**Kick-off: trimming cell for moulded bathtubs**

Bathtub moulders still cut the waste edge off by hand, a slow and dusty job. We will build them an overhead six-axis gantry robot that trims the tub with a saw. It stands over a lifting turntable where an infeed and an outfeed conveyor meet. We are a small firm and build to order, about 20 a year, each for one factory. It is a mid-priced machine: sound, but without luxuries.

**Work**
- Tub on its mould: up to 1.8 x 0.95 m, 0.6 m high, 120 kg.
- Pallets arrive from the right and leave to the rear, 0.5 to 0.7 m above the floor, at 8 m/min or more.
- A quarter turn of the tub in 2.5 s.
- The loose strip must be held while it is cut.

**Robot**
- Payload 15 kg, tool included, on an ISO 9409-1-50-4-M6 flange.
- Straight travel of at least 2.1 x 1.3 x 0.9 m, at 0.75 m/s level and 0.45 m/s upright.
- Each wrist axis: 160 degrees both ways, at 270 deg/s.
- Cut edge within 1 mm of the programmed path.

**Site**
- Floor 5.5 x 6.2 m, ceiling 4.2 m, total mass under 2 t.
- Delivered in sections of at most 6 x 1.6 m.
- Three-phase 380 V and air at 6 bar. The cabinet comes from our panel builder and must unplug at one place on the frame. The site provides the fence.
- Abrasive dust all day.
- Stop category 1 to IEC 60204-1. Nothing may fall if power or air fails.

**Means**
We have a general machine shop with welding and painting. Outside firms offer casting, forging, grinding, sheet work, gear cutting, plastics, extrusion, heat treatment, plating and printing.

The designer's answer:

**What the brief asks of the structure**

Three cases set the sizes: the bridge accelerating, the saddle at mid-span, and a 120 kg mould on the turntable. I allow about 320 kg for everything that moves along the runways. About 100 kg of that moves across the bridge and 80 kg moves up and down.

**Reaching all round the tub**

1. *The bridge moves and the tub stays.* A table travelling 2.1 m under a fixed portal would need that length again, just where two conveyors meet. The bridge therefore runs on two raised runways. Strokes are 2,400 x 1,500 x 1,000 mm, and the wrist's upright axis can stand at least 150 mm outside the fixture board on every side.

2. *Four braced posts.* Posts are 100 x 100 x 6.5 mm steel tube, 3,250 x 2,300 mm apart. At peak drive force each takes 4,200 / 4 = 1,050 N. As a free cantilever of 1,870 mm, a post would bend about 3 mm. The knee braces keep its head square and shorten it to about 1,450 mm, which gives about 0.4 mm (FL³/12EI).

3. *A deep bridge.* The 100 x 250 x 5 mm tube carries two rails 156 mm apart on one face. With 1,200 N at mid-span it sags about 0.06 mm (FL³/48EI). The runways are softer. About 1,900 N at mid-span bends one by 0.1 to 0.5 mm, depending on how firmly the braces hold its ends.

**Driving each axis**

4. *X: racks, not a screw.* A 25 x 20 screw over 2.1 m whips at about 750 rpm (15.1 x 22 x 10⁷ / 2,100²), but 0.75 m/s needs 2,250 rpm. Driving one runway alone also loses: drag on the far side, 2,300 mm away, would load blocks 240 mm apart with 9.6 times its force. One geared servo therefore turns a cross shaft with a pinion at each end. It gives 45 N m / 0.032 m = 1,400 N, or 4.4 m/s² on 320 kg. Full speed of 833 mm/s takes 249 of its 300 rpm.

5. *Y: the same rack and pinion.* A 2.39 N m servo with a 10:1 gearbox gives about 700 N, or 7 m/s² on 100 kg.

6. *Z: a screw inside the ram.* Here the length is only 1,290 mm. The screw whips at about 2,000 rpm and needs 1,500 rpm for 500 mm/s. Holding 80 kg takes 785 N x 20 mm / 2π = 2.5 N m. The motor gives 4 N m and its spring brake 6 N m, so the ram stays up without power. The ram is two 70 x 40 mm tubes with the screw between them, under its own bellows.

7. *Wrist: closed strain wave units with braked servos.*
   - Turn has 63 N m and an upright axis, so gravity does not load it.
   - Tilt carries 15 kg at 130 mm, 19 N m, against 39 N m. At the payload limits in the check below, 223 mm off its axis, it carries 33 N m.
   - Roll has 23 N m, which holds 15 kg up to 156 mm off its axis.
   - Speeds are 325, 400 and 450 deg/s.

**Bringing the tub in and turning it**

8. *The infeed lies higher than the outfeed.* If both chains were level, a pallet from the side would strike the outfeed's side guide. The cross chains run at 612 mm and the line's at 570 mm. Two roller rails rise 50 mm to meet the cross chains, and the pallet's ribs pass 11 mm over the guide.

9. *Pins take over the pallet.* The stopper pushes it home against the clamp's pad. The lift then brings two tapered pins into a round and a slotted steel eye. The clamp has only a pad on a low post: a raised arm there would reach 257 mm over the board's left end and strike a full-size tub. The stopper needs its arm. With a tail of 118 mm its cylinder would raise it to only 31 degrees, and it would hang 55 mm over the board's front edge. A tail of 85 mm lets the same 100 mm stroke swing it from 25 degrees below level to 47 above. It then reaches 440 x cos 47° + 12.5 x sin 47° = 309 mm from a pivot 328 mm in front of the board, which leaves 19 mm. A quarter turn takes the tub's corner past it with about 70 mm to spare.

10. *Lift.* Two 80 mm cylinders give 2 x 5,027 mm² x 0.6 MPa = 6,030 N. About 2,900 N is left under full load, and it pulls four collars hard against the base, so the table is seated at its corners. Check valves hold it if air fails.

11. *Turntable.* Pallet and mould have about 75 kg m². Reaching 60 deg/s in 0.5 s takes about 160 N m, and the 80:1 drive gives 280 N m.

12. *Conveyors.* Each has a 70 N m worm gear motor, 28 rpm x 13 teeth x 25.4 mm = 9.2 m/min.

**Keeping dust out and leads alive**

13. Pleated bellows cover the rails and racks of X and Y, and peel off for service. A pump greases the ram's ball nut. Ball blocks and racks are greased by hand, which saves lines but adds maintenance.

14. Energy chains serve X, Y and Z. The wrist leads hang in clipped loops, long enough for half a turn each way. All leads and hoses to the cabinet end at six connectors on the rear right post, with air lowest so that water drips on no contact.

15. Every linear gantry axis has limit switches and then hydraulic absorbers. At full speed and peak drive the bridge brings 110 + 105 J to two absorbers that take 272 J.

**Making it at 20 a year**

No mould or die pays at this volume.
- *Frames:* S235 tube, sawn, drilled and welded. Conveyor bars have 2 mm walls, or 3 mm where they take screws, to save mass.
- *Guide seats:* flat bar, ground and drilled after welding, because welding pulls them out of line.
- *Plates and brackets:* laser-cut, some folded.
- *Saddle and wrist housings:* milled 6061, light where mass is carried. The seats of gearbox, reducers and motors are bored.
- *Chain guides and runners:* sawn acetal.
- *Pallet:* routed plywood boards with pine battens between them.
- *Bought:* rails, racks, screws, servos, reducers, cylinders, slewing ring, chains, spindle, bellows and connectors.

**Assembly and service**

1. Weld and paint the conveyor frames and stands; bolt the stands on, level and anchor.
2. Fit lift, turntable, transfer, chains, clamp and stopper.
3. Bolt up the gantry frame; shim the ties until the runway seats are parallel.
4. Fit rails, racks, stops, carriages and the cross shaft.
5. Lower the bridge. Only its rear foot is dowelled; the front one finds its place before it is tightened.
6. Build ram, screw and saddle on a bench, then hang them on the Y blocks.
7. Add wrist, saw, tower, cables and bellows; lay the pallet on last.

**Check against the brief**

| Target | Verdict |
|---|---|
| Payload 15 kg, ISO flange | Met: the payload on rated torque, with the load's centre within 156 mm of the roll axis and at most 100 mm beyond the flange; the flange's holes, pin and centring bore follow the standard, and its rim, 72 mm behind to seat the reducer's 62 mm output, is turned down to the standard's 63 mm over the front 8 mm |
| Travel and speed | Met: 2.4 x 1.5 x 1.0 m; 0.83 and 0.5 m/s |
| Wrist | Met: 180 degrees both ways, 325 deg/s or more |
| Tub size and weight | Met: the 2.0 x 1.08 m board carries it and the blade clears it by 290 mm; the clamp has no arm to strike it, and the stopper's swings up 19 mm clear of the board |
| Cut within 1 mm | Missed at worst, by sum: runway sag of up to 0.5 mm, post sway of up to 0.4 mm, bridge twist of about 0.2 mm and rack play of 0.15 mm make 1.25 mm, and at peak drive the 25 mm cross shaft winds up about 1 mm more at its rear pinion. The shaft must be thicker, and the controller must correct the sag and limit acceleration in the cut; the result is then to be tested |
| Quarter turn | Met: 2.0 s |
| Conveyor height and speed | Met: 612 and 570 mm; 9.2 m/min |
| Strip held | Missed: an arm on the clamp would come down about 370 mm in from the board's left end, but the mould's stop sets the mould only 35 mm in, so the arm would meet the tub itself and not its loose strip. Toggle clamps on the board, closed by hand at loading, must hold the strip instead; a full-size mould leaves them only about 35 mm of board at the left end and the front, so their room and the blade's way past them have to be tried |
| Floor, ceiling | Met: 5.0 x 5.55 m; 3.73 m with the ram up |
| Mass | To be tested: planned at 1.5 t, could reach 1.7 t |
| Sections | Met: the longest is 5.48 m over its feet, the widest 1.5 m |
| Supplies, one unplugging place | Met: saw, conveyor and stopper motors take 380 V, the cylinders 6 bar, and all six connectors sit on one post; the servos need 230 V, which the cabinet must make from the 380 V |
| Dust | Missed so far: the stopper's rack, the clamp's screw and the table's gear lie open and need covers, which the model doesn't have yet. The ram's rails have only the blocks' wipers, which are to be tested |
| Stop category 1 | To be tested; X should brake in about 26 mm |
| Nothing falls | Met: brakes hold the ram and wrist, and check valves the lift, the roller rails and the stopper's arm; on throttles alone the rails and the arm could sink if air fails. The parts list gives no torque for the wrist's brakes, so the order must ask for at least 0.7 N m on tilt and 0.5 N m on roll |
| Price level | Not costed; the parts list has to be priced before release |

Still open: the blade has no guard, so the cell depends on the site's fence, and the buyer has yet to agree to the terms that follow. We hand the cell over only behind a fence whose gate stays locked until saw and drives stand still, and whose light curtains at the pallet openings, muted only while a pallet passes, stop them. The curtains stand clear of the pallets that wait on infeed and outfeed; the saw's run-down has still to be timed to set their distance. The controller keeps the blade off the column, ties, board and stopper. In a power cut X runs on for an estimated 80 mm.

The toggle clamps for the strip, the thicker cross shaft and the three dust covers are not yet in the model that follows. They hold up its release.

design.py (build123d, millimetres) builds the pieces and their assembly, and ends with product, the parts list, where each made piece names the folder of its shop programs. Part 1 of 6:

FILE: design.py
"""Six-axis gantry trimming robot over a lifting turntable, where a cross conveyor meets a chain conveyor."""
import math
from contextlib import contextmanager

from build123d import *


def grid(xs, ys):
    return [(x, y) for x in xs for y in ys]


def both(half, middle=0):
    return (middle - half, middle + half)


def corners(x, y):
    return grid(both(x), both(y))


def row(count, pitch, middle=0):
    return [middle + (k - (count - 1) / 2) * pitch for k in range(count)]


def polar(radius, angle, centre=(0, 0)):
    return (centre[0] + radius * math.cos(math.radians(angle)), centre[1] + radius * math.sin(math.radians(angle)))


def ring(circle, count, start=0, centre=(0, 0)):
    return [polar(circle / 2, start + 360 * k / count, centre) for k in range(count)]


# ---- Metric screws, by thread size
PITCH = {3: 0.5, 4: 0.7, 5: 0.8, 6: 1, 8: 1.25, 10: 1.5, 12: 1.75, 16: 2}
CLEAR = {3: 3.4, 4: 4.5, 5: 5.5, 6: 6.6, 8: 9, 10: 11, 12: 13.5, 16: 18}
CORE = {3: 2.5, 4: 3.3, 5: 4.2, 6: 5, 8: 6.8, 10: 8.5, 12: 10.2, 16: 14}
HEAD = {3: 5.5, 4: 7, 5: 8.5, 6: 10, 8: 13, 10: 16, 12: 18, 16: 24}
SOCKET = {3: 2.5, 4: 3, 5: 4, 6: 5, 8: 6, 10: 8, 12: 10, 16: 14}
COUNTERBORE = {4: 8, 5: 10, 6: 11, 8: 15}
SHOULDER = {10: (8, 13, 16, 7, 5), 12: (10, 16, 18, 8, 6)}  # ISO 7379: thread and its length, head and its height, socket
DOWEL_D, DOWEL_L, SHORT_DOWEL_L = 6, 20, 16
FLAT_HEAD, WOOD_HEAD, WOOD_PILOT = 11.2, 10, 3.5
WASHER_T = {8: 1.6, 12: 2.5}
LEAD_IN = 0.4

# ---- Axes: strokes, and where the slides stand
X_STROKE, X_MIDDLE, BRIDGE_X = 2400, 190, -665
Y_STROKE, SADDLE_Y = 1500, 330
Z_STROKE, Z_UP = 1000, 270
LIFT_STROKE, TRANSFER_STROKE = 100, 50
CLAMP_RANGE, STOPPER_RANGE, ARM_STROKE = (-170, 170), (-70, 400), 100

# ---- Gantry frame
TUBE, WALL, TUBE_R = 100, 6.5, 12
POST_X, POST_Y, TOP = 1625, 1150, 2000
RUNWAY_L, RUNWAY_H, CAP_T = 3430, 120, 3
FOOT, FOOT_T = 200, 15
ANCHORS, JACKS = corners(75, 75), ring(160, 4)  # for the M16 anchors and M12 jack screws that the site must fit
END_PLATE, END_T, END_HOLES = (150, 100), 10, corners(63, 28)
POST_TOP = TOP - RUNWAY_H - END_T
SHIM_T = 2  # picked to set the two X rails parallel
TIE_L, TIE_Z = 2 * (POST_Y - TUBE / 2 - END_T - SHIM_T), TOP - TUBE / 2
BRACE, BRACE_WALL, BRACE_R = 80, 5, 8
RUNWAY_BRACE, TIE_BRACE = 420, 600  # legs of the 45 degree triangles
KNEE_WALL = 3  # of these braces
PAD, PAD_T, PAD_HOLES = (230, 96), 10, corners(100, 25)
VENT_X, VENT_D, VENT_COVER, VENT_SCREWS = 1190, 22, (96, 44), grid(both(35), [0])

# ---- Guides, racks and stops
GUIDE = {25: dict(w=23, h=22, waist=16.6, screw=6, hole=7, head=11, sink=9, top=40, gap=5.5, wide=48, long=84, steel=58, holes=corners(17.5, 17.5), deep=8),
         20: dict(w=20, h=17.5, waist=14.4, screw=5, hole=6, head=9.5, sink=8.5, top=30, gap=4.6, wide=44, long=77.5, steel=50.5, holes=corners(18, 16), deep=6)}
RAIL_PITCH, RAIL_END = 60, 20
X_RAIL, Y_RAIL, Z_RAIL = 47, 32, 21  # screws in each rail
Y_RAIL_END, Z_RAIL_END = 30, 40
SEAT_W, SEAT_T = 50, 20
MODULE, TEETH, BACKLASH = 2, 32, 0.15
TOOTH, PINION_R = math.pi * MODULE, MODULE * TEETH / 2
RACK, RACK_HOLE_Z, RACK_TEETH = 24, 8, {"X rack": 400, "Y rack": 320, "Stopper rack": 80}
RACK_HOLES = {piece: row(teeth // 20, 20 * TOOTH) for piece, teeth in RACK_TEETH.items()}
MESH = RACK - MODULE + PINION_R  # from the rack's back to the pinion's axis
X_PINION, Y_PINION = 105, 130  # from the middle of carriage and saddle
X_RACK_AT, Y_RACK_AT = BRIDGE_X + X_PINION + 136 * TOOTH, SADDLE_Y + Y_PINION - 73 * TOOTH
BUFFER_D, BUFFER_L, BUFFER_PAIR = 25, 20, grid(both(16), [0])
TRIP, OVERRUN, Z_OVERRUN = 2, 10, 3  # from the end of a stroke to the limit switch, and to the shock absorbers
# The bridge at full speed brings 110 J, and its drives at their peak 105 J more; its two absorbers take 272 J. The saddle brings 35 + 53 J to one.
ABSORBER_D, ABSORBER_PITCH, ABSORBER_L, ABSORBER_STROKE, ABSORBER_OUT, ABSORBER_H = 25, 1.5, 100, 25, 17, 43
Z_ABSORBER_D, Z_ABSORBER_L, Z_ABSORBER_STROKE, Z_ABSORBER_H = 20, 75, 15, 24
ABSORBER_NUT_T, Z_ABSORBER_NUT_T = 8, 6
STOP_W, STOP_L, STOP_H, STOP_T, STOP_SCREWS = 50, 70, 59, 20, grid((37, 59), both(17))
SWITCH, SWITCH_T, SWITCH_RISE, SWITCH_EYE, SWITCH_SCREWS = (26, 40), 10, 13, 23, both(8)  # a ball block, or a tongue of the ram, passes beside the switch
SENSOR_L, SENSOR_GAP = 55, 3  # a presence sensor, and from it to the pallet's steel plate

# ---- X carriages and bridge
CARRIAGE_HALF, CARRIAGE_SIDES, CARRIAGE_T, X_BLOCKS = 170, (-90, 62), 15, both(120)
CARRIAGE_Z = TOP + SEAT_T + GUIDE[25]["top"] + CARRIAGE_T / 2
X_PINION_Z = TOP + SEAT_T / 2 - RACK_HOLE_Z + MESH
DRIVE_T, DRIVE_SCREWS, DRIVE_BEARING_TURN = 15, (-40, 0, 40, 159), -45
DRIVE_Y = POST_Y - CARRIAGE_SIDES[1] - DRIVE_T
OVAL, OVAL_T, OVAL_BOLTS, OVAL_MIDDLE = (130, 68), 14, grid(both(49.5), [0]), 16  # flange bearing with the housing sizes of UCFL205
X_MOTOR_Y, X_MOTOR_AT, X_GEAR_L, X_MOTOR = -315, polar(140, 60), 100, (130, 235)  # the motor lies along the bridge, above the cross shaft
X_MOTOR_SCREWS, X_MOTOR_PLATE_T = [(0, 55), (50, 28), (40, 150), (110, 110)], 12
KEY, KEY_H, KEYWAY, X_PINION_HUB = (40, 8), 7, 4, 45  # DIN 6885 A
X_KEYS, X_SLEEVE_SCREW = [82 - X_MOTOR_Y, *both(DRIVE_Y + 26)], 95
BRIDGE_L, BRIDGE_H, BRIDGE_CAP_T, BRIDGE_WALL = 2410, 250, 5, 5
BRIDGE_FOOT, BRIDGE_FOOT_T, BRIDGE_FOOT_IN = (164, 70), 10, -15
BRIDGE_SCREWS, BRIDGE_DOWELS = corners(69, 23), grid(both(69), [0])
FLOAT_HOLE = 11  # only the rear foot is dowelled; the front one finds its place before it is tightened
BRIDGE_Z = CARRIAGE_Z + CARRIAGE_T / 2 + BRIDGE_FOOT_T + BRIDGE_H / 2
BRIDGE_FACE = BRIDGE_X - TUBE / 2
Y_RAIL_Z, Y_RACK_Z = 78, -52  # from the bridge's middle
RACK_SEAT_W, RACK_SEAT_Z, LOWER_SEAT_L = 70, -60, 2020

# ---- Bellows
FRAME_T, COVER_END_T, FRAME_WINDOW = 3, 5, 46
X_PLEATS, Y_PLEATS, CLOTH = (74, 22), (74, 15), 0.6  # how many, and the width of a fold's flank: open to 81 % at the far stop
X_COVER, X_COVER_ENDS, X_FRAME_SCREWS = (200, 105), (-1400, 1710), (-60, 22)
Y_COVER, Y_COVER_HALF, Y_FRAME_SCREWS = (248, 97), 1120, both(56)
X_STOP = X_STROKE / 2 + CARRIAGE_HALF + FRAME_T + OVERRUN + ABSORBER_STROKE + ABSORBER_OUT
X_SWITCH = X_STROKE / 2 + X_BLOCKS[1] + GUIDE[25]["steel"] / 2 + TRIP
GROMMET_D, X_LEAD = 8.5, (-(SEAT_W + SWITCH_T) / 2, SEAT_T / 2)
Y_LEAD = (Y_RAIL_Z + X_LEAD[0], X_LEAD[1])

# ---- Servos and gearboxes: flange, pilot, bolt circle, screw, shaft and its length
SERVO = {80: dict(pilot=70, holes=ring(90, 4, 45), screw=6, shaft=19, out=35, key=6, plug=24),
         60: dict(pilot=50, holes=ring(70, 4, 45), screw=5, shaft=14, out=30, key=5, plug=12)}
SERVO_FLANGE, PLUG_H, ENTRY, ROTOR_D = 10, 24, 4, 30
TRAVEL_SERVO, BRAKED_SERVO, TURN_SERVO, TILT_SERVO, ROLL_SERVO = (80, 180), (80, 205), (80, 190), (60, 126), (60, 120)
GEARBOX, GEARBOX_L, GEARBOX_PILOT, GEARBOX_CIRCLE, GEARBOX_SHAFT, GEARBOX_OUT = 90, 100, 80, 100, 20, 50
PINION_HUB, PINION_SEAT, PINION_W, PINION_SCREW = 40, 4, 20, 20

# ---- Saddle and ram
SADDLE_HALF, SADDLE_T, SADDLE_LOW, SADDLE_TOP, Y_BLOCKS = 180, 25, 125, 290, both(125)
SADDLE_BACK = BRIDGE_FACE - SEAT_T - GUIDE[25]["top"]
SADDLE_FACE = SADDLE_BACK - SADDLE_T
SADDLE_WEB = 12  # under the gearbox
Y_STOP = Y_STROKE / 2 + SADDLE_HALF + FRAME_T + OVERRUN + ABSORBER_STROKE + ABSORBER_OUT
Y_SWITCH = Y_STROKE / 2 + Y_BLOCKS[1] + GUIDE[25]["steel"] / 2 + TRIP
RAM, RAM_R, RAM_L, RAM_Z = (80, 160), 4, 1290, 1850
RAM_X = SADDLE_FACE - GUIDE[20]["top"] - RAM[0] / 2
RAM_TUBE, RAM_SEAT, RAM_WEB_T, RAM_END_T = (70, 40), (1280, 30, 10), 4, 15  # a weldment: a tube each side of the screw, and a web behind it
RAM_TUBE_X, RAM_TUBE_Y, RAM_END_SCREWS = -RAM_SEAT[2] / 2, (RAM[1] - RAM_TUBE[1]) / 2, grid(both(23), [8])
RAM_SCREWS, RAM_TONGUE = [(RAM_TUBE_X + u, hand * (RAM_TUBE_Y + v)) for hand in (-1, 1) for u, v in RAM_END_SCREWS], (59, 60)
SLEEVE_D, SLEEVE_PLEATS, CUFF = 56, (56, 13), (48, 43, 8)  # the screw's bellows, and their cuffs: outside, bore, length
Z_RAIL_Y, Z_BLOCKS = 55, both(95)
NUT_Z = RAM_Z + RAM_L / 2 + Z_UP - Z_STROKE / 2
RAM_FOOT_T, BEARING_PLATE_T, STOOL_H, STOOL_SCREWS = 20, 35, 80, corners(20, 54)
RETAINER, RETAINER_T, RETAINER_SCREWS = (56, 76), 5, corners(18, 28)
BRACKET, BRACKET_T, BRACKET_NECK, BRACKET_SCREWS = (56, 76), 40, 40, corners(11, 11)
NUT_D, NUT_L, NUT_FLANGE, NUT_HOLES = 47, 45, 12, [polar(30, a) for a in (60, 120, 240, 300)]
SCREW_D, SCREW_LEAD, JOURNAL, JOURNAL_L, SCREW_END, SCREW_END_L = 25, 20, 20, 42, 14, 25
COUPLING_D, COUPLING_L, COUPLING_SCREWS = 40, 62, (12, 50)
Z_STOP, Z_STOP_SCREWS = (48, 36, 38), corners(15, 9)
Z_STOP_Z = (RAM_L - Z_STROKE) / 2 - Z_OVERRUN - Z_ABSORBER_STROKE - ABSORBER_OUT - Z_STOP[1] / 2
Z_SWITCH = (RAM_L - Z_STROKE) / 2 - TRIP - SWITCH_EYE
TOWER_T, TOWER_DEPTH, TOWER_L, TOWER_Z, TOWER_SCREWS = 5, 95, 530, 2610, (2365, 2400, 2482)
TOWER_W, TOWER_X, TOWER_WINDOW_Z = RAM[1] + 2 * TOWER_T, SADDLE_FACE + TOWER_DEPTH, 2395
CLEAT_AT, CLEAT_H, CLEAT_SCREWS = (235, 45), 14, both(15)  # holds the Z motor's leads
TOWER_CAP_T, PUMP_SCREWS = 5, corners(34, 58)

# ---- Energy chains: width, height, pitch, and (length, turn) of each stretch from the fixed end
X_BEND, Y_BEND, Z_BEND = 180, 225, 195
X_CHAIN = (80, 50, 64, [(1076, 0), (math.pi * X_BEND, 180), (211, 0)])
Y_CHAIN = (140, 50, 56, [(975, 0), (math.pi * Y_BEND, 180), (770, 0)])
Z_CHAIN = (60, 40, 56, [(390, 0), (math.radians(184) * Z_BEND, 184), (688, 0), (100, -4), (100, 0)])
LINK_T, LINK_PIN, END_LINK_BACK, END_LINK_ACROSS = 2.5, 10, 35, both(14)
TRAY, TRAY_L, TRAY_T, TRAY_LANE, X_ANCHOR, Y_ANCHOR = (175, 68, 30), 1400, 2, 95, 600, 370
TRAY_SCREWS, TRAY_SCREW_Z = row(5, 320), 42
X_TRAYS, X_TRAY_Z, Y_TRAY_Y, Y_TRAY_Z = (-600, 801), 1895, 210, 2270
ANGLE_T = 5
X_SHELF, X_SHELF_T = (90, 145), 5
Y_SHELF, Y_SHELF_L, Y_SHELF_Y, Y_SHELF_SCREWS = (70, 275, 0), 120, 362, grid((28, 56), both(20))
Y_SHELF_Z = Y_TRAY_Z + TRAY_T + 2 * Y_BEND
Z_CHAIN_AT = (-655, 175, 2470)
Z_GUIDE, Z_GUIDE_L, Z_GUIDE_Z, Z_GUIDE_SCREWS = (108, 107, 0), 410, 2620, grid([97], row(3, 170))
Z_ARM, Z_ARM_L, Z_ARM_Z, Z_ARM_SCREWS = (100, 122, 0), 120, 1965, grid([-15], (130, 160))

# ---- Wrist
WAVE = {25: dict(od=115, flange=9, holes=ring(102, 12, 15), screw=4, body=90, depth=27.5, face=21, out=76, taps=ring(57, 12, 15), hub=34),
        20: dict(od=95, flange=8, holes=ring(84, 12, 15), screw=3, body=74, depth=25.5, face=19, out=62, taps=ring(46, 8, 22.5), hub=26)}
HOUSING_T, RECESS = 48, 3
TURN_OUT, TURN_Z, TILT_Z, ROLL_X = 100, 2066, 1545, -790
WRIST_PAD = (RAM[1], 50, 15)
TURN_X = RAM_X - RAM[0] / 2 - WRIST_PAD[2] - TURN_OUT
TURN_EAR, TURN_SCREWS = 15, corners(70, 15)
TILT_NECK, ROLL_NECK = 75, 65
ARM_D, ARM_WALL, ARM_BORE, PLUG_FLANGE, PLUG_L, PLUG_SCREW_Z = 100, 6, 90, 6, 28, 17
PLUG_SCREWS, PLUG_DOWELS = range(30, 360, 60), (0, 180)  # angles round the tube
PLUG_D, ARM_BORE_L, WRIST_BORE = ARM_BORE - 0.03, PLUG_L - PLUG_FLANGE + 1, 24
NECK_SCREWS, NECK_DOWELS = corners(21, 14), grid(both(24), [0])
COLUMN_L = TURN_Z - HOUSING_T / 2 - WAVE[25]["face"] + RECESS - TILT_Z - TILT_NECK - 2 * PLUG_FLANGE
FOREARM_L = ROLL_X - ROLL_NECK - TURN_X - HOUSING_T / 2 - WAVE[25]["face"] + RECESS - 2 * PLUG_FLANGE
FLANGE_D, FLANGE_T, FLANGE_BORE, FLANGE_HOLES, FLANGE_PIN = 72, 20, 31.5, ring(50, 4, 45), (25, 0)  # ISO 9409-1-50-4-M6
FLANGE_RIM = (63, 8)  # the standard's rim and its length; behind it the flange is wider, to seat the reducer's output
FLANGE_DEPTH, RING = 6, (FLANGE_BORE - 0.04, 20, 10, 0.8)  # the centring ring: outside, bore, length, lead-in
SPINDLE_D, SPINDLE_BACK, SPINDLE_NOSE, SPINDLE_TOP = 100, 70, -135, 140
NOSE = [(18, 0), (21, 3), (21, 20), (27, 24), (32, 55), (42, 62), (SPINDLE_D / 2, 80)]  # radius, and height above its end
SPINDLE_DROP, SPINDLE_PLUG, ARBOR_FLATS = 10, (76, 0, SPINDLE_TOP - 26), 22
SEAT_HALF, CLAMP_H, CLAMP_SCREWS, CLAMP_GAP = 70, 76, corners(58, 22), 1
COLLET_Z, COLLET_THREAD, COLLET_PITCH, COLLET_TAPER = -157, 22, 1.5, [(8, 0), (5.2, 20)]  # ER16, DIN 6499
BLADE_D, BLADE_T, BLADE_Z, BLADE_SHANK = 40, 2, -185, 8
CLIP_W, CLIP_T, CLIP_LEG, CLIP_BORE = 12, 2, 8, {"Column clip": 20, "Forearm clip": 16, "Saw lead clip": 8}
COLUMN_CLIPS, FOREARM_CLIPS = [(0, 335), (180, 335), (180, 95)], [(180, 50)]  # angle round the tube, and place along it
ROLL_CLIP, SEAT_CLIP = (35, 10), (12, 0)

# ---- Conveyor
LINE_X, LEG_X, LEG_Z, LEG_TOP = -120, 610, 100, 520
BAR, BAR_R = 50, 5
BAR_WALL, LIGHT_WALL = 3, 2  # of the bars that take screws, and of the others
SPANNER_WAY = {8: 18, 10: 24}  # holes in the far wall, for the socket spanner
FRONT_Y, FRONT_BAY, BAY, BAYS = -1145, 490, 980, 5
LEGS_Y = [FRONT_Y] + [FRONT_Y + FRONT_BAY + k * BAY for k in range(BAYS + 1)]
LOW_Z, HIGH_Z = 140, 445
DECK = HIGH_Z + BAR / 2
LEG_PLATE_T, LEVELLER_H, LEVELLER_D = 12, 24, 60
ANCHORED_LEGS, ANCHOR_FOOT_D, FOOT_ANCHORS = LEGS_Y[2::2], 110, ring(84, 2)  # for the site's M10 anchors, which fix the table to the gantry's floor
CHAIN_X, CHAIN_PITCH, CHAIN_RUN, CHAIN_H, ROLLER, SPROCKET_TEETH = 563, 25.4, 202, 21, 15.88, 13  # ISO 606 16B-1
SPROCKET_R = CHAIN_PITCH / 2 / math.sin(math.pi / SPROCKET_TEETH)
PILLOW_H, PILLOW_BOLTS, INSERT_SCREW = 36.5, both(52.5), 18.5  # UCP205
IDLER_Y, SHAFT_Z = -1020, DECK + PILLOW_H
SHAFT_Y = IDLER_Y + CHAIN_RUN * CHAIN_PITCH
SHAFT_D, SHAFT_ENDS, HUB_PIN, SLEEVE_PIN = 25, (-640, 765), 24, 104
MOTOR_PLATE, MOTOR_PLATE_T, MOTOR_TOP, WORM_Y = (160, 140), 10, 60, -55  # the motor hangs under the shaft, below the pallet's way
GEARMOTOR_SCREWS = grid(both(64), (10, 46))
SHAFT_PINS = [*both(CHAIN_X - HUB_PIN), LEG_X + BAR / 2 + MOTOR_PLATE_T + SLEEVE_PIN]
CHAIN_TOP = SHAFT_Z + SPROCKET_R + CHAIN_H / 2
TRACK_X, TRACK_L, TRACK_WALL, TRACK_R = LEG_X - BAR, 4730, 3, 5
STRIP_T, RIDGE = 6.5, (16, 3.5)  # the chain's rollers run on the ridge, its plates each side of it
STRIPS, STRIP_GAP, STRIP_HOLES, STRIP_SCREW_Y = 10, 2, both(150), -13  # short lengths, with room to grow when warm
STRIP_SCREWS = [(x + u, STRIP_SCREW_Y) for x in row(STRIPS, TRACK_L / STRIPS) for u in STRIP_HOLES]
SIDE_GUIDE, SIDE_GUIDE_T, SIDE_GUIDE_X, SIDE_GUIDE_HOLE = (80, 50), 3, 617, 9  # it is set to the pallet's width, and clamped under the wear strips
TRACK_TOP = SHAFT_Z + SPROCKET_R - ROLLER / 2 - RIDGE[1] - STRIP_T - SIDE_GUIDE_T
SKID, SKID_RAMP, SKID_X, SKID_SCREWS = (90, 50, 12), (12, 4), 535, (-36, -14)  # carries the return strand over a cross bar
CROSS_Z = 2 * SHAFT_Z - CHAIN_TOP - SKID[2] - BAR / 2
IDLER_BLOCK, IDLER_BLOCK_X, IDLER_BOLTS = (225, 80, 40), 525, both(11)
AXLE, AXLE_X, TAKE_UP, JACK_BOLT = 16, IDLER_Y - FRONT_Y, 40, 100  # the idler's bolt slides in a slot to tension the chain

# ---- Cross conveyor: it brings the pallet in from the right, over the line's side guide
CROSS_Y, CROSS_IDLER_X, CROSS_RUN, CROSS_LEGS = 635, 660, 95, row(3, 900, 2030)
CROSS_SHAFT_X = CROSS_IDLER_X + CROSS_RUN * CHAIN_PITCH
CROSS_TRACK, CROSS_TRACK_L, CROSS_TRACK_TOP = (60, 100), 2270, 581  # the chain returns inside the tube
CHAIN_GUIDES, CHAIN_GUIDE_T, CHAIN_GUIDE_H, CHAIN_GUIDE_GAP = 5, 9, 25, 34
CROSS_SHAFT_Z = CROSS_TRACK_TOP + CHAIN_GUIDE_T + RIDGE[1] + ROLLER / 2 - SPROCKET_R
CROSS_TOP = CROSS_SHAFT_Z + SPROCKET_R + CHAIN_H / 2
CHEEK_LAP, CHEEK_LOW, IDLER_CHEEK_T, BEARING_CHEEK_T, CROSS_TAKE_UP, IDLER_SPACER = 150, -62, 5, 12, 20, (30, 12)
CROSS_MOTOR_Y = CROSS_Y + CROSS_TRACK[0] / 2 + MOTOR_PLATE_T
CROSS_SHAFT_ENDS, CROSS_SHAFT_PINS = (-675, 795), [*both(CROSS_Y + HUB_PIN), CROSS_MOTOR_Y + SLEEVE_PIN]
CROSS_SENSORS, SENSOR_LUG, SENSOR_LUG_Z = (1030, 1600), (30, 40), 566  # where the pallet slows down, and where the next one waits

# ---- Transfer: two roller rails rise in line with the cross chains, and take the pallet over the table
TRANSFER_X, TRANSFER_Y, TRANSFER_LOW = 415, CROSS_Y - BAR, 215
ROLLER_RAIL, ROLLER_RAIL_T, ROLLER_RAIL_SCREWS, RAIL_ROLLER_D, RAIL_ROLLERS = (2 * TRANSFER_X + BAR, 50, 50), 3, grid(row(3, 300), [0]), 40, row(12, 75)
ROLLER_BEAM_TOP = round(CROSS_TOP) - TRANSFER_STROKE - ROLLER_RAIL[2]
GUIDED, GUIDED_H, GUIDED_RODS, GUIDED_FOOT_SCREWS = (162, 78, 107), 127, grid(both(62), [0]), corners(71, 29)  # guided cylinder, bore 63
YOKE, YOKE_SCREWS, SHELF, SHELF_T = (158, 70, 16), corners(65, 25), (170, 200), 8
TRANSFER_Z = LOW_Z + GUIDED_H + SHELF_T

# ---- Lift and positioner
BEARER_Y, LIFT_BASE, BASE_NOTCH, PLATE_T = 85, (520, 436), (200, 130), 15
BASE_Z = LOW_Z + BAR / 2
BASE_BOLTS, RODS, ROD_D, ROD_SEAT = corners(235, BEARER_Y), corners(170, 170), 40, 5
BUSH_D, BUSH_L, BUSH_FLANGE, BUSH_FLANGE_T, BUSH_SCREWS = 60, 151, 96, 13, ring(78, 4, 45)
COLLAR_D, JACK_SPARE = 72, 5  # the cylinders have stroke to spare, and pull the four rods' collars against the base with 2900 N under full load
JACK_X, JACK_L, JACK_OUT, JACK_SCREWS = 95, LIFT_STROKE + JACK_SPARE + 54, 10, corners(36, 36)
LIFT_Z = BASE_Z + PLATE_T + JACK_L + JACK_OUT + LIFT_STROKE
ROD_L = LIFT_Z + ROD_SEAT - BASE_Z
LIFT_PLATE, LIFT_PLATE_Y = (400, 500), -50
SLEW_MODULE, SLEW_TEETH, SLEW_PINION, SLEW_H = 3, 144, 18, 45
SLEW_INNER, SLEW_OUTER = ring(300, 12, 15), ring(380, 12, 15)
TABLE_DRIVE = (0, -SLEW_MODULE * (SLEW_TEETH + SLEW_PINION) / 2)
MESH_SLIDE, SLEW_BACKLASH = 1, 0.04  # the gearbox slides in an oblong seat to set the mesh; backlash of each wheel
SLIP_SCREWS = ring(70, 4, 45)
TABLE, TABLE_Z, BEAM_L, BEAM_Y, PIN_X, TABLE_SENSOR = (460, 580), LIFT_Z + PLATE_T + SLEW_H, 800, 242, 350, 250
PIN_D, PIN_PLAY, PIN_GUIDE, PIN_H, PIN_TIP, PIN_SHANK = 25, 0.04, 12, 30, 5, 16
PIN_FLANGE, PIN_COLLAR, PIN_SCREWS = 60, 10, ring(44, 4, 45)

# ---- Pallet
NOTCH = (90, 40)
RUNNER_L, RUNNER_T, RUNNER_SIDES, RUNNER_SCREWS = 1200, 6, (-37, 23), row(6, 220)  # from the chain's middle outward
RIB_Y, RIB_H, RIB_BEVEL, RUNNER_NOSE = -17, 16, (13, 7), 15  # the bevel centres a pallet set down anywhere between the side guides
CROSS_RUNNER, CROSS_RUNNER_SCREWS = (1200, 40, 4), grid(row(6, 228), [0])  # rides on a cross chain and on the rollers
SOLE, SOLE_T, SOLE_SCREWS = (90, 50), 5, [(32, 12), (-32, -12)]  # steel plates under the board
EYE, EYE_SCREWS, EYE_SLOT, PIN_WAY = (70, 70), corners(25, 25), 4, 32  # one pin's eye is round, the other's a slot
FLAG_X, FLAG_Y = 470, 682
# Seen from below, with +y to the front: two soles rest on the table, two face its sensors, and two, at the front only, face the line's.
SOLES = grid(both(PIN_X), [BEAM_Y]) + [(TABLE_SENSOR, -BEAM_Y), (-TABLE_SENSOR, BEAM_Y)] + grid(both(FLAG_X), [FLAG_Y])
EYES = grid(both(PIN_X), [-BEAM_Y])
PALLET_Z = TABLE_Z + PLATE_T + BRACE + PIN_COLLAR + SOLE_T
SET_DOWN = PALLET_Z - RUNNER_T - CHAIN_TOP  # so far down, the lift leaves the pallet on the chains
PLY, PALLET_BOARD, FIXTURE_BOARD = 18, (1200, 1420), (2000, 1080)
FIXTURE_SLOT, FIXTURE_SLOT_X = (70, 820), 915
PEG_D, PEG_L, PEG_HOLE, PEG_SEAT, PEGS = 12, 42, 11.8, 15, grid(both(650, -55), [-510])
MOULD_STOP, MOULD_STOP_AT, MOULD_STOP_SCREWS = (60, 60, 20), (-995, 40), grid([15], both(16))
BATTEN, BATTEN_Y, PALLET_SCREWS = (1400, 100, 74), 330, row(5, 250)
BATTEN_SCREWS = grid(both(160) + both(305), [30]) + grid(both(445), [-30])
FIXTURE_SCREWS = [(x, hand * (BATTEN_Y + y)) for hand in (-1, 1) for x, y in BATTEN_SCREWS]

# ---- The line's sensors: two rise with the transfer and see the pallet arrive on its rollers, one on a post sees it at the far end
ARRIVAL_DROP = 8  # from the top of the front roller beam to under their plates
SENSOR_POST, SENSOR_POST_L, SENSOR_PLATE, SENSOR_PLATE_T, SENSOR_REACH = 25, 110, (30, 70), 5, 40
END_STOP, END_STOP_Z = (70, 220), CHAIN_TOP + RUNNER_T + PLY / 2  # its buffers meet the floor of the pallet's rear notch

# ---- Side stands. The stopper's arm pushes the pallet home over the pins, and then bars the next one's way.
# The clamp's pad steadies the raised board.
STAND_SPAN, CLAMP_AT, STOPPER_AT = 836, (-1379, -55), (1002, -828)
CLAMP_STAND_Y, STOPPER_STAND_Y = (-240, 130), (-1085, -800)
STAND_FLANGE, STAND_BOLTS = (110, BAR), grid(both(42), [0])  # the stands unbolt for transport
STAND_ROOT = LEG_X + BAR / 2 + 2 * PAD_T
CLAMP_TIE_L = LINE_X - STAND_ROOT - CLAMP_AT[0] - (STAND_SPAN + BAR) / 2
STOPPER_RAIL_L = STOPPER_AT[0] + (STAND_SPAN - BAR) / 2 - LINE_X - STAND_ROOT
BED, BED_T, BED_SCREWS, GUIDE_END_T = (870, 116), 12, grid(both(42), [0]), 8
CLAMP_BOLTS, STOPPER_BOLTS, RACK_LEDGE = both(22), (-62, -22), 19  # across the bed
SLIDE_ROD_D, SLIDE_ROD_L, SLIDE_ROD_Z, SLIDE_RODS, SLIDE_FOOT = 20, 810, 27, both(35), (45, 5)  # supported rod SBR20
SLIDE_ROD_SCREWS, SLIDE_BLOCK, SLIDE_BLOCK_SCREWS = grid(row(6, 150), both(15)), (50, 48, 50), corners(17.5, 17.5)
SHOE_W, SHOE_T, PUSHER_PAD_Z, SQUEEZE = 120, 12, 176, 1.5
SHOE_TOP = DECK + BED_T + SLIDE_BLOCK[2] + SHOE_T
# The post's place on its bed, the blocks under it, its heading and height; the stopper's arm: its two levers, and its lean when raised, clear of the board
PUSHER = {"Clamp": dict(home=135, blocks=(-75, 75), heading=0, post=200),
          "Stopper": dict(home=-222, blocks=(-85, 200), heading=90, post=290, reach=420, crank=85, lean=47)}
PIVOT_X, PIVOT_RISE, PIVOT_D, PIVOT_BUSH, PIVOT_HUB, FORK_T, LEVER_T = -40, 65, 12, (14, 12, 20, 1), (30, 77), 10, 20
LUG, LUG_X, EYE_D, EYE_W, ARM_CYLINDER_L, ARM_BARREL = (35, 18), -65, 10, 16, 255, (37, 20, 186)  # round cylinder, bore 32
STOPPER_RACK_Y, STOPPER_PINION_X, STOPPER_MOTOR_Z = -60, 120, -30
STOPPER_RACK_X = PUSHER["Stopper"]["home"] + STOPPER_PINION_X + 26 * TOOTH
HANGER, HANGER_X, HANGER_SCREWS, MOTOR_DISC_D, MOTOR_DISC_T = (20, 50), -80, grid([0], both(14)), 136, 8
HANGER_AT, HANGER_L = (STOPPER_PINION_X + HANGER_X, STOPPER_RACK_Y - MESH), SLIDE_BLOCK[2] - STOPPER_MOTOR_Z - MOTOR_DISC_T
GEAR_HEAD, FINS, COWL = (130, -70), (124, -160), (140, -205)  # the hanging gear motor: diameter and lower end of each part
CLAMP_SCREW_AT, CLAMP_SCREW_L = (-165, 145), 540
BUFFER_POST, BUFFER_POST_SCREWS = (40, 20, 70), grid(both(11), [0])  # stops the clamp before its ball nut meets the screw's support
BUFFER_POST_X = PUSHER["Clamp"]["home"] + CLAMP_RANGE[0] + PUSHER["Clamp"]["blocks"][0] - OVERRUN - BUFFER_L - (SLIDE_BLOCK[0] + BUFFER_POST[0]) / 2
SUPPORT, SUPPORT_Z, SUPPORT_FOOT, SUPPORT_SCREWS = (80, BEARING_PLATE_T + STOOL_H), 50, (116, 12), corners(40, 49)

# ---- Electrics
BOX, BOX_WALL, BOX_LID, BOX_SCREWS, LID_SCREWS = (160, 90, 135), 3, 12, corners(50, 18), corners(73, 38)
BRIDGE_BOX, POST_BOX_Z, SOCKET_Z, FLOOR_SOCKET_Z, STOP_BUTTON_Z = (750, 2214), 520, 1250, 830, 1000
POST_EARTH, BASE_EARTH = (1090, 25), (232, -135)
GLANDS, TERMINALS, LANE = grid(both(20), (45, 75, 105)), [(x, y) for y, x in grid(both(14), (34, 0, -34))], 8.5
BOARD, BOARD_T, BOARD_HOLES, BOARD_Z = (126, 64), 1.6, corners(58, 27) + grid([0], both(27)), 14
SOCKET_SCREWS, STOP_BUTTON_SCREWS = corners(66, 22.5), [(27, 20), (-27, -20)]
SOCKET_FOOT, SOCKET_BODY, SOCKET_COLLAR = (144, 57, 5), (117, 57, 66), (117, 43, 81)  # high surface housing of size 24 B, EN 175301-801
SOCKET_OPENING, SOCKET_PEGS, CODING_PINS = (111, 36), grid(both(41), [73]), corners(52, 13.5)
INSERT, INSERT_PLACES = (14.2, 34), row(6, 14.7)  # one module, and the six places of the frame
POWER_MODULE = {5.5: grid([-3], row(3, 10)), 3: grid([4], row(4, 7))}  # the contacts of a module, by their diameter
SCREENED_MODULE, SIGNAL_MODULE = {2: grid(both(2.5), row(4, 4))}, {3: grid(both(4.2), row(6, 5)) + grid([0], row(5, 5))}
AIR_MODULE, BLANK_MODULE = {10: grid([0], both(8))}, {}
SOCKET_GLAND, SOCKET_GLANDS, LEAD_WAY = (22, 24), [(u, (18, 40)[k % 2]) for k, u in enumerate(row(7, 13.5))], 8.2  # M16, for leads of 4 to 10
HOSE_PLATE, HOSE_PLATE_Z = (100, 32, 8), 24
SOCKET_ENTRIES = {"Base connector": SOCKET_GLANDS, "Signal connector": SOCKET_GLANDS[1:-1], "Air connector": grid(INSERT_PLACES[:1] + INSERT_PLACES[2:], both(7, HOSE_PLATE_Z))}
AIR_SOCKET_Z, SOCKET_PITCH, BUNDLE_X = 150, 180, POST_X + 85  # the pitch leaves room for the levers of the cabinet's hoods
# The connectors on the post, from the top, each with its leads: lanes of the X chain, lanes on the floor, and those that stay on the post
CONNECTORS = [
    ("Signal connector", SOCKET_Z + 2 * SOCKET_PITCH, dict(chain=(3, 1, 5, 11, 16))),  # encoders of tilt, roll and turn; pump; the bridge's trunk
    ("Signal connector", SOCKET_Z + SOCKET_PITCH, dict(chain=(15, 8, 10), post=("stop", "trunk"))),  # encoders of X, Y and Z
    ("Base connector", SOCKET_Z, dict(chain=(6, 7, 0, 9, 4, 14), post=("earth",))),  # motors of tilt, Y, roll, Z, turn and X
    ("Base connector", FLOOR_SOCKET_Z, dict(chain=(2,), floor=(14, 11, 12, 22, 0, 10))),  # saw, stopper, cross conveyor, clamp, earth, table, conveyor
    ("Signal connector", AIR_SOCKET_Z + SOCKET_PITCH, dict(floor=(15, 13, 1, 20, 21))),  # encoders of stopper, clamp and table; both hubs' trunks
    ("Air connector", AIR_SOCKET_Z, dict(floor=(18, 19, 7, 6, 8, 9, 4, 5, 2, 3))),  # hoses of the stopper's arm, transfer and lift
]
REED, REED_T, FITTING_L = (6, 28), 4, 18
JACK_REEDS, GUIDED_REEDS, ARM_REEDS = both(LIFT_STROKE / 2, (JACK_L - JACK_SPARE) / 2), both(TRANSFER_STROKE / 2, GUIDED[2] / 2), both(ARM_STROKE / 2, sum(ARM_BARREL[1:]) / 2)
HUB, HUB_T, HUB_X, HUB_SCREWS, HUB_PORTS = (30, 230), 20, -190, grid([0], both(108)), grid([0], row(12, 16))

UP, DOWN, LEFT, RIGHT, FRONT, BACK = (0, 0, 1), (0, 0, -1), (-1, 0, 0), (1, 0, 0), (0, -1, 0), (0, 1, 0)
ON, UNDER = (Align.CENTER, Align.CENTER, Align.MIN), (Align.CENTER, Align.CENTER, Align.MAX)
CENTRE = [(0, 0)]
FLIP = Rot(180, 0, 0)


# ======== Features. A face is a place whose z points out of the metal.
def at(origin, z=UP, x=RIGHT):
    return Plane(origin, x_dir=x, z_dir=z).location


def top(z):
    return Pos(0, 0, z)


def under(z):
    return Pos(0, 0, z) * FLIP


def side_x(x, z=0):
    """The face at x; its points are (along y, up)."""
    return at((x, 0, z), RIGHT, BACK) if x > 0 else at((x, 0, z), LEFT, FRONT)


def side_y(y, z=0):
    """The face at y; its points are (along x, up)."""
    return at((0, y, z), BACK, LEFT) if y > 0 else at((0, y, z), FRONT, RIGHT)


def spots(face, points):
    return [face * Pos(x, y) for x, y in points]


def bore(face, points, d, depth):
    with Locations(*spots(face, points)):
        Cylinder(d / 2, depth, align=UNDER, mode=Mode.SUBTRACT)


def clear(face, points, size, depth, sink=0):
    bore(face, points, CLEAR[size], depth)
    if sink:
        bore(face, points, COUNTERBORE[size], sink)


def tap(face, points, size, depth, blind=False):
    bore(face, points, size, depth)
    if blind:
        bore(face, points, CORE[size], depth + 2 * PITCH[size])


def countersunk(face, points, head, depth):
    """A clearance hole for a flat-headed screw of size 5."""
    clear(face, points, 5, depth)
    with Locations(*spots(face, points)):
        Cone(0, head / 2, head / 2, align=UNDER, mode=Mode.SUBTRACT)


def seat(face, points, d, depth):
    """An H7 bore with its lead-in."""
    bore(face, points, d, depth)
    with Locations(*spots(face, points)):
        Cone(d / 2 - LEAD_IN, d / 2 + LEAD_IN, 2 * LEAD_IN, align=UNDER, mode=Mode.SUBTRACT)


def slab(size, z0, z1, radius=0, centre=(0, 0), mode=Mode.ADD):
    with BuildSketch(Plane.XY.offset(z0)) as outline:
        with Locations(centre):
            RectangleRounded(*size[:2], radius) if radius else Rectangle(*size[:2])
    extrude(outline.sketch, amount=z1 - z0, mode=mode)


def prism(points, z0, z1, radius=0, mode=Mode.ADD):
    with BuildSketch(Plane.XY.offset(z0)) as outline:
        Polygon(*points, align=None)
        if radius:
            fillet(outline.vertices(), radius)
    extrude(outline.sketch, amount=z1 - z0, dir=UP, mode=mode)


def oblong(d, run, z0, z1, centre=(0, 0), turn=0, mode=Mode.SUBTRACT):
    with BuildSketch(Plane.XY.offset(z0)) as outline:
        with Locations(centre):
            SlotCenterToCenter(run, d, turn)
    extrude(outline.sketch, amount=z1 - z0, mode=mode)


def profile_bar(points, length):
    """A bar along x; its section's points are (y, z)."""
    with BuildSketch(Plane.YZ) as section:
        Polygon(*points, align=None)
    extrude(section.sketch, amount=length / 2, both=True)


def disc(d, z0, z1, points=CENTRE, face=Pos()):
    with Locations(*spots(face * top(z0), points)):
        Cylinder(d / 2, z1 - z0, align=ON)


def hexagon(flats, z0, z1, mode=Mode.ADD):
    prism(ring(flats / math.cos(math.pi / 6), 6), z0, z1, mode=mode)


def turned(profile):
    with BuildSketch(Plane.XZ) as half:
        Polygon(*profile, align=None)
    revolve(half.sketch.faces(), axis=Axis.Z)


def box_tube(w, h, wall, radius, start, end, plane=Plane.YZ):
    with BuildSketch(plane.offset(start)) as section:
        RectangleRounded(w, h, radius)
        RectangleRounded(w - 2 * wall, h - 2 * wall, radius - wall, mode=Mode.SUBTRACT)
    extrude(section.sketch, amount=end - start)


def folded(sizes, length, t):
    """Sheet bent at a radius of t: a web along x, and a leg up from its first edge or from both."""
    web, first, second = sizes
    reach = web if second else 2 * web
    with BuildSketch(Plane.XZ) as section:
        with Locations((reach / 2, first)):
            RectangleRounded(reach, 2 * first, 2 * t)
            RectangleRounded(reach - 2 * t, 2 * first - 2 * t, t, mode=Mode.SUBTRACT)
        Polygon((0, 0), (web, 0), (web, second or first), (web / 2, second or first), (web / 4, first), (0, first), align=None, mode=Mode.INTERSECT)
    extrude(section.sketch, amount=length / 2, both=True)


def key(shaft, width, z0, z1):
    """A DIN 6885 key, as it stands out of its shaft."""
    slab((5, width), z0, z1, centre=(shaft / 2 - 0.2, 0))


def keyed_bore(shaft, width, z0, z1):
    bore(top(z1), CENTRE, shaft + 0.02, z1 - z0)
    slab((5.6 if width < 8 else 6.6, width + 0.02), z0, z1, centre=(shaft / 2, 0), mode=Mode.SUBTRACT)


def lobes(circles, z0, z1):
    """Circles (x, y, diameter), each joined to the next by their tangents."""
    with BuildSketch(Plane.XY.offset(z0)) as outline:
        for x, y, d in circles:
            with Locations((x, y)):
                Circle(d / 2)
        for (x, y, d), (u, v, e) in zip(circles, circles[1:]):
            heading, spread = math.degrees(math.atan2(v - y, u - x)), math.degrees(math.acos((d - e) / 2 / math.hypot(u - x, v - y)))
            Polygon(polar(d / 2, heading + spread, (x, y)), polar(d / 2, heading - spread, (x, y)),
                    polar(e / 2, heading - spread, (u, v)), polar(e / 2, heading + spread, (u, v)), align=None)
    extrude(outline.sketch, amount=z1 - z0, dir=UP)


def gear(module, teeth, z0, z1, backlash):
    """Involute teeth of 20 degrees; one points along +x."""
    pitch, pressure = module * teeth / 2, math.radians(20)
    base, root, tip = pitch * math.cos(pressure), pitch - 1.25 * module, pitch + module

    def half(radius):
        roll = math.acos(min(base / radius, 1))
        return math.degrees((math.pi * module / 2 - backlash) / (2 * pitch) + math.tan(pressure) - pressure - math.tan(roll) + roll)

    start, edges = max(base, root + 0.2), []
    for k in range(teeth):
        a, b = 360 * k / teeth, 360 * (k + 1) / teeth
        rise, fall = [[polar(r, a + hand * half(r)) for r in (start, pitch, tip)[::-hand]] for hand in (-1, 1)]
        floor = [fall[-1], polar(root, a + half(start)), polar(root, b - half(start)), polar(start, b - half(start))]
        edges += [Edge.make_three_point_arc(*rise), Edge.make_line(rise[-1], fall[0]), Edge.make_three_point_arc(*fall), *map(Edge.make_line, floor, floor[1:])]
    extrude(top(z0) * Face(Wire(edges)), amount=z1 - z0, dir=UP)


def plain_plate(size, t, radius):
    with BuildPart() as plate:
        slab(size, 0, t, radius)
    return plate.part


def pad_holes(middles):
    return [(middle + along, across) for middle in middles for along, across in PAD_HOLES]


# ======== Gantry frame
def post(hand):
    with BuildPart() as tube:
        box_tube(TUBE, TUBE, WALL, TUBE_R, FOOT_T, POST_TOP, Plane.XY)
        tap(at((TUBE / 2, 0, 0), RIGHT, UP), pad_holes([TOP - RUNWAY_H - PAD_T - RUNWAY_BRACE]), 8, WALL)
        tap(at((0, hand * TUBE / 2, 0), (0, hand, 0), UP), pad_holes([TOP - TUBE - PAD_T - TIE_BRACE]), 8, WALL)
    return tube.part


def make_left_hand_post():
    return post(1)


def make_right_hand_post():
    return post(-1)


def make_supply_post():
    with BuildPart() as tube:
        add(post(1))
        for z, points, size in ((POST_BOX_Z, BOX_SCREWS, 5), *[(height, SOCKET_SCREWS, 5) for _, height, _ in CONNECTORS],
                                (STOP_BUTTON_Z, STOP_BUTTON_SCREWS, 4), (0, [POST_EARTH], 6)):
            tap(at((0, -TUBE / 2, z), FRONT, UP), points, size, WALL)
    return tube.part


def make_foot_plate():
    with BuildPart() as plate:
        slab((FOOT, FOOT), 0, FOOT_T, 6)
        clear(top(FOOT_T), ANCHORS, 16, FOOT_T)
        tap(top(FOOT_T), JACKS, 12, FOOT_T)
    return plate.part


def make_end_plate():
    with BuildPart() as plate:
        slab(END_PLATE, 0, END_T, 4)
        clear(top(END_T), END_HOLES, 8, END_T)
    return plate.part


def make_tie_shim():
    with BuildPart() as plate:
        slab(END_PLATE, 0, SHIM_T, 4)
        clear(top(SHIM_T), END_HOLES, 8, SHIM_T)
    return plate.part


def make_front_runway():
    with BuildPart() as tube:
        box_tube(TUBE, RUNWAY_H, WALL, TUBE_R, *both(RUNWAY_L / 2))
        tap(under(-RUNWAY_H / 2), pad_holes(both(POST_X - TUBE / 2 - PAD_T - RUNWAY_BRACE)), 8, WALL)
        for face in (under(-RUNWAY_H / 2), side_y(TUBE / 2, (RUNWAY_H - TUBE) / 2)):  # for the posts and the ties
            tap(face, [(x + u, v) for x in both(POST_X) for u, v in END_HOLES], 8, WALL)
    return tube.part


VENT = side_y(TUBE / 2, -10) * Pos(VENT_X, 0)


def make_rear_runway():
    with BuildPart() as tube:
        add(make_front_runway())
        tap(side_y(-TUBE / 2, X_TRAY_Z + TRAY_SCREW_Z - TOP + RUNWAY_H / 2), [(u - x, 0) for x in X_TRAYS for u in TRAY_SCREWS], 6, WALL)
        bore(VENT, CENTRE, VENT_D, WALL)
        tap(VENT, VENT_SCREWS, 5, WALL)
    return tube.part

def make_vent_cover():
    with BuildPart() as plate:
        oblong(VENT_COVER[1], VENT_COVER[0] - VENT_COVER[1], 0, CAP_T, mode=Mode.ADD)
        clear(top(CAP_T), VENT_SCREWS, 5, CAP_T)
    return plate.part


def make_runway_cap():
    return plain_plate((TUBE - WALL, RUNWAY_H - WALL), CAP_T, 8)


def make_tie():
    with BuildPart() as tube:
        box_tube(TUBE, TUBE, WALL, TUBE_R, *both(TIE_L / 2))
        tap(under(-TUBE / 2), pad_holes(both(POST_Y - TUBE / 2 - PAD_T - TIE_BRACE)), 8, WALL)
    return tube.part


def brace(leg):
    half = leg / math.sqrt(2)
    with BuildPart() as tube:
        box_tube(BRACE, BRACE, KNEE_WALL, BRACE_R, *both(half + BRACE))
        prism([(BRACE - half, -BRACE), (half - BRACE, -BRACE), (half + BRACE, BRACE), (-half - BRACE, BRACE)], *both(BRACE), mode=Mode.INTERSECT)
    return tube.part


def make_runway_brace():
    return brace(RUNWAY_BRACE)


def make_tie_brace():
    return brace(TIE_BRACE)


def make_brace_pad():
    with BuildPart() as plate:
        slab(PAD, 0, PAD_T, 4)
        clear(top(PAD_T), PAD_HOLES + CENTRE, 8, PAD_T)  # the middle hole vents the brace
    return plate.part


# ======== X axis
def seat_holes(face, edge, count, stop, switch):
    """For a rail, and for the stop block and the limit switch at each of its ends."""
    tap(face, grid(row(count, RAIL_PITCH), [0]), 6, SEAT_T)
    tap(face, [(hand * (stop + x), y) for hand in (-1, 1) for x, y in STOP_SCREWS], 8, SEAT_T)
    tap(edge, [(x + u, 0) for x in both(switch) for u in SWITCH_SCREWS], 4, 11, blind=True)


def make_runway_seat():  # face and edges are ground on the welded runway
    with BuildPart() as bar:
        Box(2 * (X_STOP + STOP_L), SEAT_W, SEAT_T)
        seat_holes(top(SEAT_T / 2), side_y(-SEAT_W / 2), X_RAIL, X_STOP, X_SWITCH)
        tap(at((-X_MIDDLE, SEAT_W / 2, 0), BACK), [(X_RACK_AT + u, 0) for u in RACK_HOLES["X rack"]], 6, 11, blind=True)
    return bar.part


def rail_section(size, play=0):
    g = GUIDE[size]
    w, n, h = g["w"] / 2 + play, g["waist"] / 2 + play, g["h"]
    half = [(w, -play), (w, h * 0.45), (n, h * 0.58), (n, h * 0.68), (w, h * 0.8), (w, h - 1 + play), (w - 1, h + play)]
    with BuildSketch(Plane.YZ) as section:
        Polygon(*half, *[(-y, z) for y, z in reversed(half)], align=None)
    return section.sketch


def rail(size, count, end=RAIL_END):
    g, points = GUIDE[size], grid(row(count, RAIL_PITCH), [0])
    with BuildPart() as bar:
        extrude(rail_section(size), amount=points[-1][0] + end, both=True)
        bore(top(g["h"]), points, g["hole"], g["h"])
        bore(top(g["h"]), points, g["head"], g["sink"])
    return bar.part


def ball_block(size):
    g = GUIDE[size]
    with BuildPart() as block:
        slab((g["steel"], g["wide"]), g["gap"], g["top"])
        slab((g["long"], g["wide"] - 1.5), g["gap"], g["top"] - 1.5)  # end caps with wipers
        extrude(rail_section(size, 0.15), amount=g["long"], both=True, mode=Mode.SUBTRACT)
        tap(top(g["top"]), g["holes"], g["screw"], g["deep"])
    return block.part


def make_x_rail():
    return rail(25, X_RAIL)


def make_x_block():
    return ball_block(25)


def rack(piece):
    slope, root, half = math.tan(math.radians(20)), RACK - 2.25 * MODULE, RACK_TEETH[piece] * TOOTH / 2
    tip, foot = TOOTH / 4 - MODULE * slope, TOOTH / 4 + 1.25 * MODULE * slope
    teeth = [(x + u, z) for x in row(RACK_TEETH[piece], TOOTH) for u, z in ((-foot, root), (-tip, RACK), (tip, RACK), (foot, root))]
    with BuildPart() as bar:
        with BuildSketch(Plane.XZ.offset(-RACK / 2)):
            Polygon((-half, 0), (half, 0), (half, root), *reversed(teeth), (-half, root), align=None)
        extrude(amount=RACK)
        clear(side_y(RACK / 2, RACK_HOLE_Z), grid(RACK_HOLES[piece], [0]), 6, RACK, sink=7)
    return bar.part


def make_x_rack():
    return rack("X rack")


def make_y_rack():
    return rack("Y rack")


def make_stopper_rack():
    return rack("Stopper rack")


STOP_FACE = at((0, ABSORBER_H, 0), LEFT, UP)


def make_stop_block():
    with BuildPart() as block:
        with BuildSketch() as outline:
            Polygon((0, 0), (STOP_L, 0), (STOP_L, STOP_T), (STOP_T, STOP_T), (STOP_T, STOP_H), (0, STOP_H), align=None)
            fillet(outline.vertices().sort_by_distance((STOP_T, STOP_T))[0], 9)
        extrude(amount=STOP_W / 2, both=True)
        tap(STOP_FACE, CENTRE, ABSORBER_D, STOP_T)  # M25 x 1.5
        clear(at((0, STOP_T, 0), BACK), STOP_SCREWS, 8, STOP_T)
    return block.part


def absorber(d, length, rod, stroke):  # the end of its body is the dead stop
    with BuildPart() as damper:
        disc(d, -length, 0)
        disc(rod, 0, stroke)
        chamfer([damper.edges().sort_by(Axis.Z)[k] for k in (0, -1)], 1)
    return damper.part


def absorber_nut(d, flats, t):
    with BuildPart() as nut:
        hexagon(flats, 0, t)
        tap(top(t), CENTRE, d, t)
    return nut.part


def make_shock_absorber():
    return absorber(ABSORBER_D, ABSORBER_L, 8, ABSORBER_STROKE)


def make_absorber_nut():
    return absorber_nut(ABSORBER_D, 32, ABSORBER_NUT_T)


def make_side_limit_switch():
    with BuildPart() as case:
        slab(SWITCH, 0, SWITCH_T, 2, (0, SWITCH_RISE))
        clear(top(SWITCH_T), grid(SWITCH_SCREWS, [0]), 4, SWITCH_T)
    return case.part


def make_carriage_plate():
    face, inner = top(CARRIAGE_T / 2), CARRIAGE_SIDES[1]
    with BuildPart() as plate:
        slab((2 * CARRIAGE_HALF, inner - CARRIAGE_SIDES[0]), *both(CARRIAGE_T / 2), 2, (0, sum(CARRIAGE_SIDES) / 2))
        slab((84, 74), *both(CARRIAGE_T), 9, (X_PINION, inner), Mode.SUBTRACT)  # room for the pinion
        clear(face, [(x + u, v) for x in X_BLOCKS for u, v in GUIDE[25]["holes"]], 6, CARRIAGE_T)
        tap(face * Pos(0, BRIDGE_FOOT_IN), BRIDGE_SCREWS, 8, CARRIAGE_T)
        bore(face * Pos(0, BRIDGE_FOOT_IN), BRIDGE_DOWELS, DOWEL_D, CARRIAGE_T)
        tap(at((0, inner, 0), BACK), grid(DRIVE_SCREWS, [0]), 8, 18, blind=True)
        for hand in (-1, 1):
            tap(at((hand * CARRIAGE_HALF, 0, 0), (hand, 0, 0), BACK), grid(X_FRAME_SCREWS, [0]), 5, 11, blind=True)
    return plate.part


def make_drive_plate():
    ledge = CARRIAGE_Z - X_PINION_Z
    with BuildPart() as plate:
        prism([(-160, -20), (-60, -55), (64, -55), (64, 55), (-50, 55), (-50, ledge + 12), (-160, ledge + 12)], *both(DRIVE_T / 2), 9)
        bore(top(DRIVE_T / 2), CENTRE, X_PINION_HUB + 5, DRIVE_T)
        tap(top(DRIVE_T / 2) * Rot(0, 0, DRIVE_BEARING_TURN), OVAL_BOLTS, 12, DRIVE_T)
        clear(top(DRIVE_T / 2), [(x - X_PINION, ledge) for x in DRIVE_SCREWS], 8, DRIVE_T)
    return plate.part


def make_flange_bearing():
    (left, _), (right, _) = OVAL_BOLTS
    ear = OVAL[0] - 2 * right
    with BuildPart() as housing:
        lobes([(left, 0, ear), (0, 0, OVAL[1]), (right, 0, ear)], 0, OVAL_T)
        disc(OVAL[1] - 5, OVAL_T, 27)
        bore(top(27), CENTRE, 34.1, 27)
        bore(top(OVAL_T), OVAL_BOLTS, 16, OVAL_T)
    return housing.part


def bearing_insert(middle):
    with BuildPart() as race:
        disc(34, middle - 14.3, middle + 23)
        bore(top(middle + 23), CENTRE, SHAFT_D + 0.02, 40)
        tap(side_y(17, middle + INSERT_SCREW), CENTRE, 6, 17)
    return race.part


def make_flange_bearing_insert():
    return bearing_insert(OVAL_MIDDLE)


def keyway_floor(z):
    return at((SHAFT_D / 2 - KEYWAY, 0, z), RIGHT, UP)


def make_x_shaft():  # keyed shafting; it turns both pinions, and so keeps the bridge square
    ends = both(DRIVE_Y + GEARBOX_OUT)
    with BuildPart() as shaft:
        disc(SHAFT_D, *ends)
        slab((2 * KEYWAY, KEY[1]), *ends, centre=(SHAFT_D / 2, 0), mode=Mode.SUBTRACT)
    return shaft.part


def hub_screws(z):
    """The faces of a hub's two set screws on the X shaft: one bears on the key, the other on the shaft."""
    return side_x(X_PINION_HUB / 2, z), side_y(X_PINION_HUB / 2, z)


def make_parallel_key():
    with BuildPart() as bar:
        oblong(KEY[1], KEY[0] - KEY[1], 0, KEY_H, mode=Mode.ADD)
    return bar.part


X_MOTOR_PLUGS = spots(Pos(*X_MOTOR_AT) * side_x(X_MOTOR[0] / 2, X_GEAR_L), grid([0], (125, 170)))


def make_x_gear_motor():
    (frame, length), flange = X_MOTOR, Pos(*X_MOTOR_AT, X_GEAR_L)
    with BuildPart() as case:
        lobes([(0, 0, 96), (*X_MOTOR_AT, frame + 6)], 0, X_GEAR_L - 14)  # gear case
        slab((frame, frame), X_GEAR_L - 14, X_GEAR_L + 14, 14, X_MOTOR_AT)
        disc(13, 14, 22, ring(145, 4, 45), flange)  # heads of the flange's screws
        slab((frame, frame), X_GEAR_L + 14, X_GEAR_L + 145, 48, X_MOTOR_AT)  # stator
        disc(frame - 4, 145, length - 38, face=flange)  # brake
        fillet(case.edges().sort_by(Axis.Z)[-1], 12)
        disc(frame - 36, length - 38, length, face=flange)  # encoder cap
        fillet(case.edges().sort_by(Axis.Z)[-1], 14)
        bore(flange * top(length), ring(50, 3, 90), 7, 2)
        for socket in X_MOTOR_PLUGS:
            disc(24, -8, PLUG_H, face=socket)  # keyed plug
            bore(socket * top(PLUG_H), CENTRE, 8.2, ENTRY)
        bore(top(X_GEAR_L - 14), CENTRE, 40.2, X_GEAR_L)
        tap(under(0), [(x, -y) for x, y in X_MOTOR_SCREWS], 8, 16)
    return case.part


def make_x_gear_motor_sleeve():
    collar = both(8, X_SLEEVE_SCREW)
    with BuildPart() as sleeve:
        disc(40, 1, collar[0])
        disc(X_PINION_HUB, *collar)
        keyed_bore(SHAFT_D, KEY[1], 1, collar[1])
        for face in hub_screws(X_SLEEVE_SCREW):
            tap(face, CENTRE, 6, X_PINION_HUB / 2)
    return sleeve.part


def make_x_motor_plate():  # the gear case finds its place on the shaft before it is tightened
    root = TUBE / 2 - X_PINION
    with BuildPart() as plate:
        prism([(root, 40), (0, 35), (60, 0), (135, 110), (65, 180), (root, 180)], -X_MOTOR_PLATE_T, 0, 4)
        bore(top(0), X_MOTOR_SCREWS, FLOAT_HOLE, X_MOTOR_PLATE_T)
    return plate.part


def cover_frame(cover, window, screws, height):
    with BuildPart() as plate:
        slab((cover[0], cover[1] - 2), *both(FRAME_T / 2), 2, (0, cover[1] / 2 + 1))
        slab((window, 2 * FRAME_WINDOW), *both(FRAME_T), 2, mode=Mode.SUBTRACT)
        clear(top(FRAME_T / 2), grid(screws, [height]), 5, FRAME_T)
    return plate.part


def make_x_cover_frame():
    return cover_frame(X_COVER, 106, X_FRAME_SCREWS, CARRIAGE_Z - TOP)


def make_y_cover_frame():
    return cover_frame(Y_COVER, 212, Y_FRAME_SCREWS, BRIDGE_FACE - SADDLE_BACK + SADDLE_T / 2)


def make_grommet():
    r, lip = GROMMET_D / 2, COVER_END_T / 2
    with BuildPart() as grommet:
        turned([(2.1, -lip - 2), (r, -lip - 2), (r + 1, -lip), (r, -lip), (r, lip), (r + 2, lip), (r + 1, lip + 2), (2.1, lip + 2)])
    return grommet.part


def cover_end(cover, lead):
    with BuildPart() as plate:
        slab(cover, *both(COVER_END_T / 2), 2, (0, cover[1] / 2))
        bore(top(COVER_END_T / 2), [lead], GROMMET_D, COVER_END_T)  # way for a limit switch's lead
    return plate.part


def make_x_cover_end():
    return cover_end(X_COVER, X_LEAD)
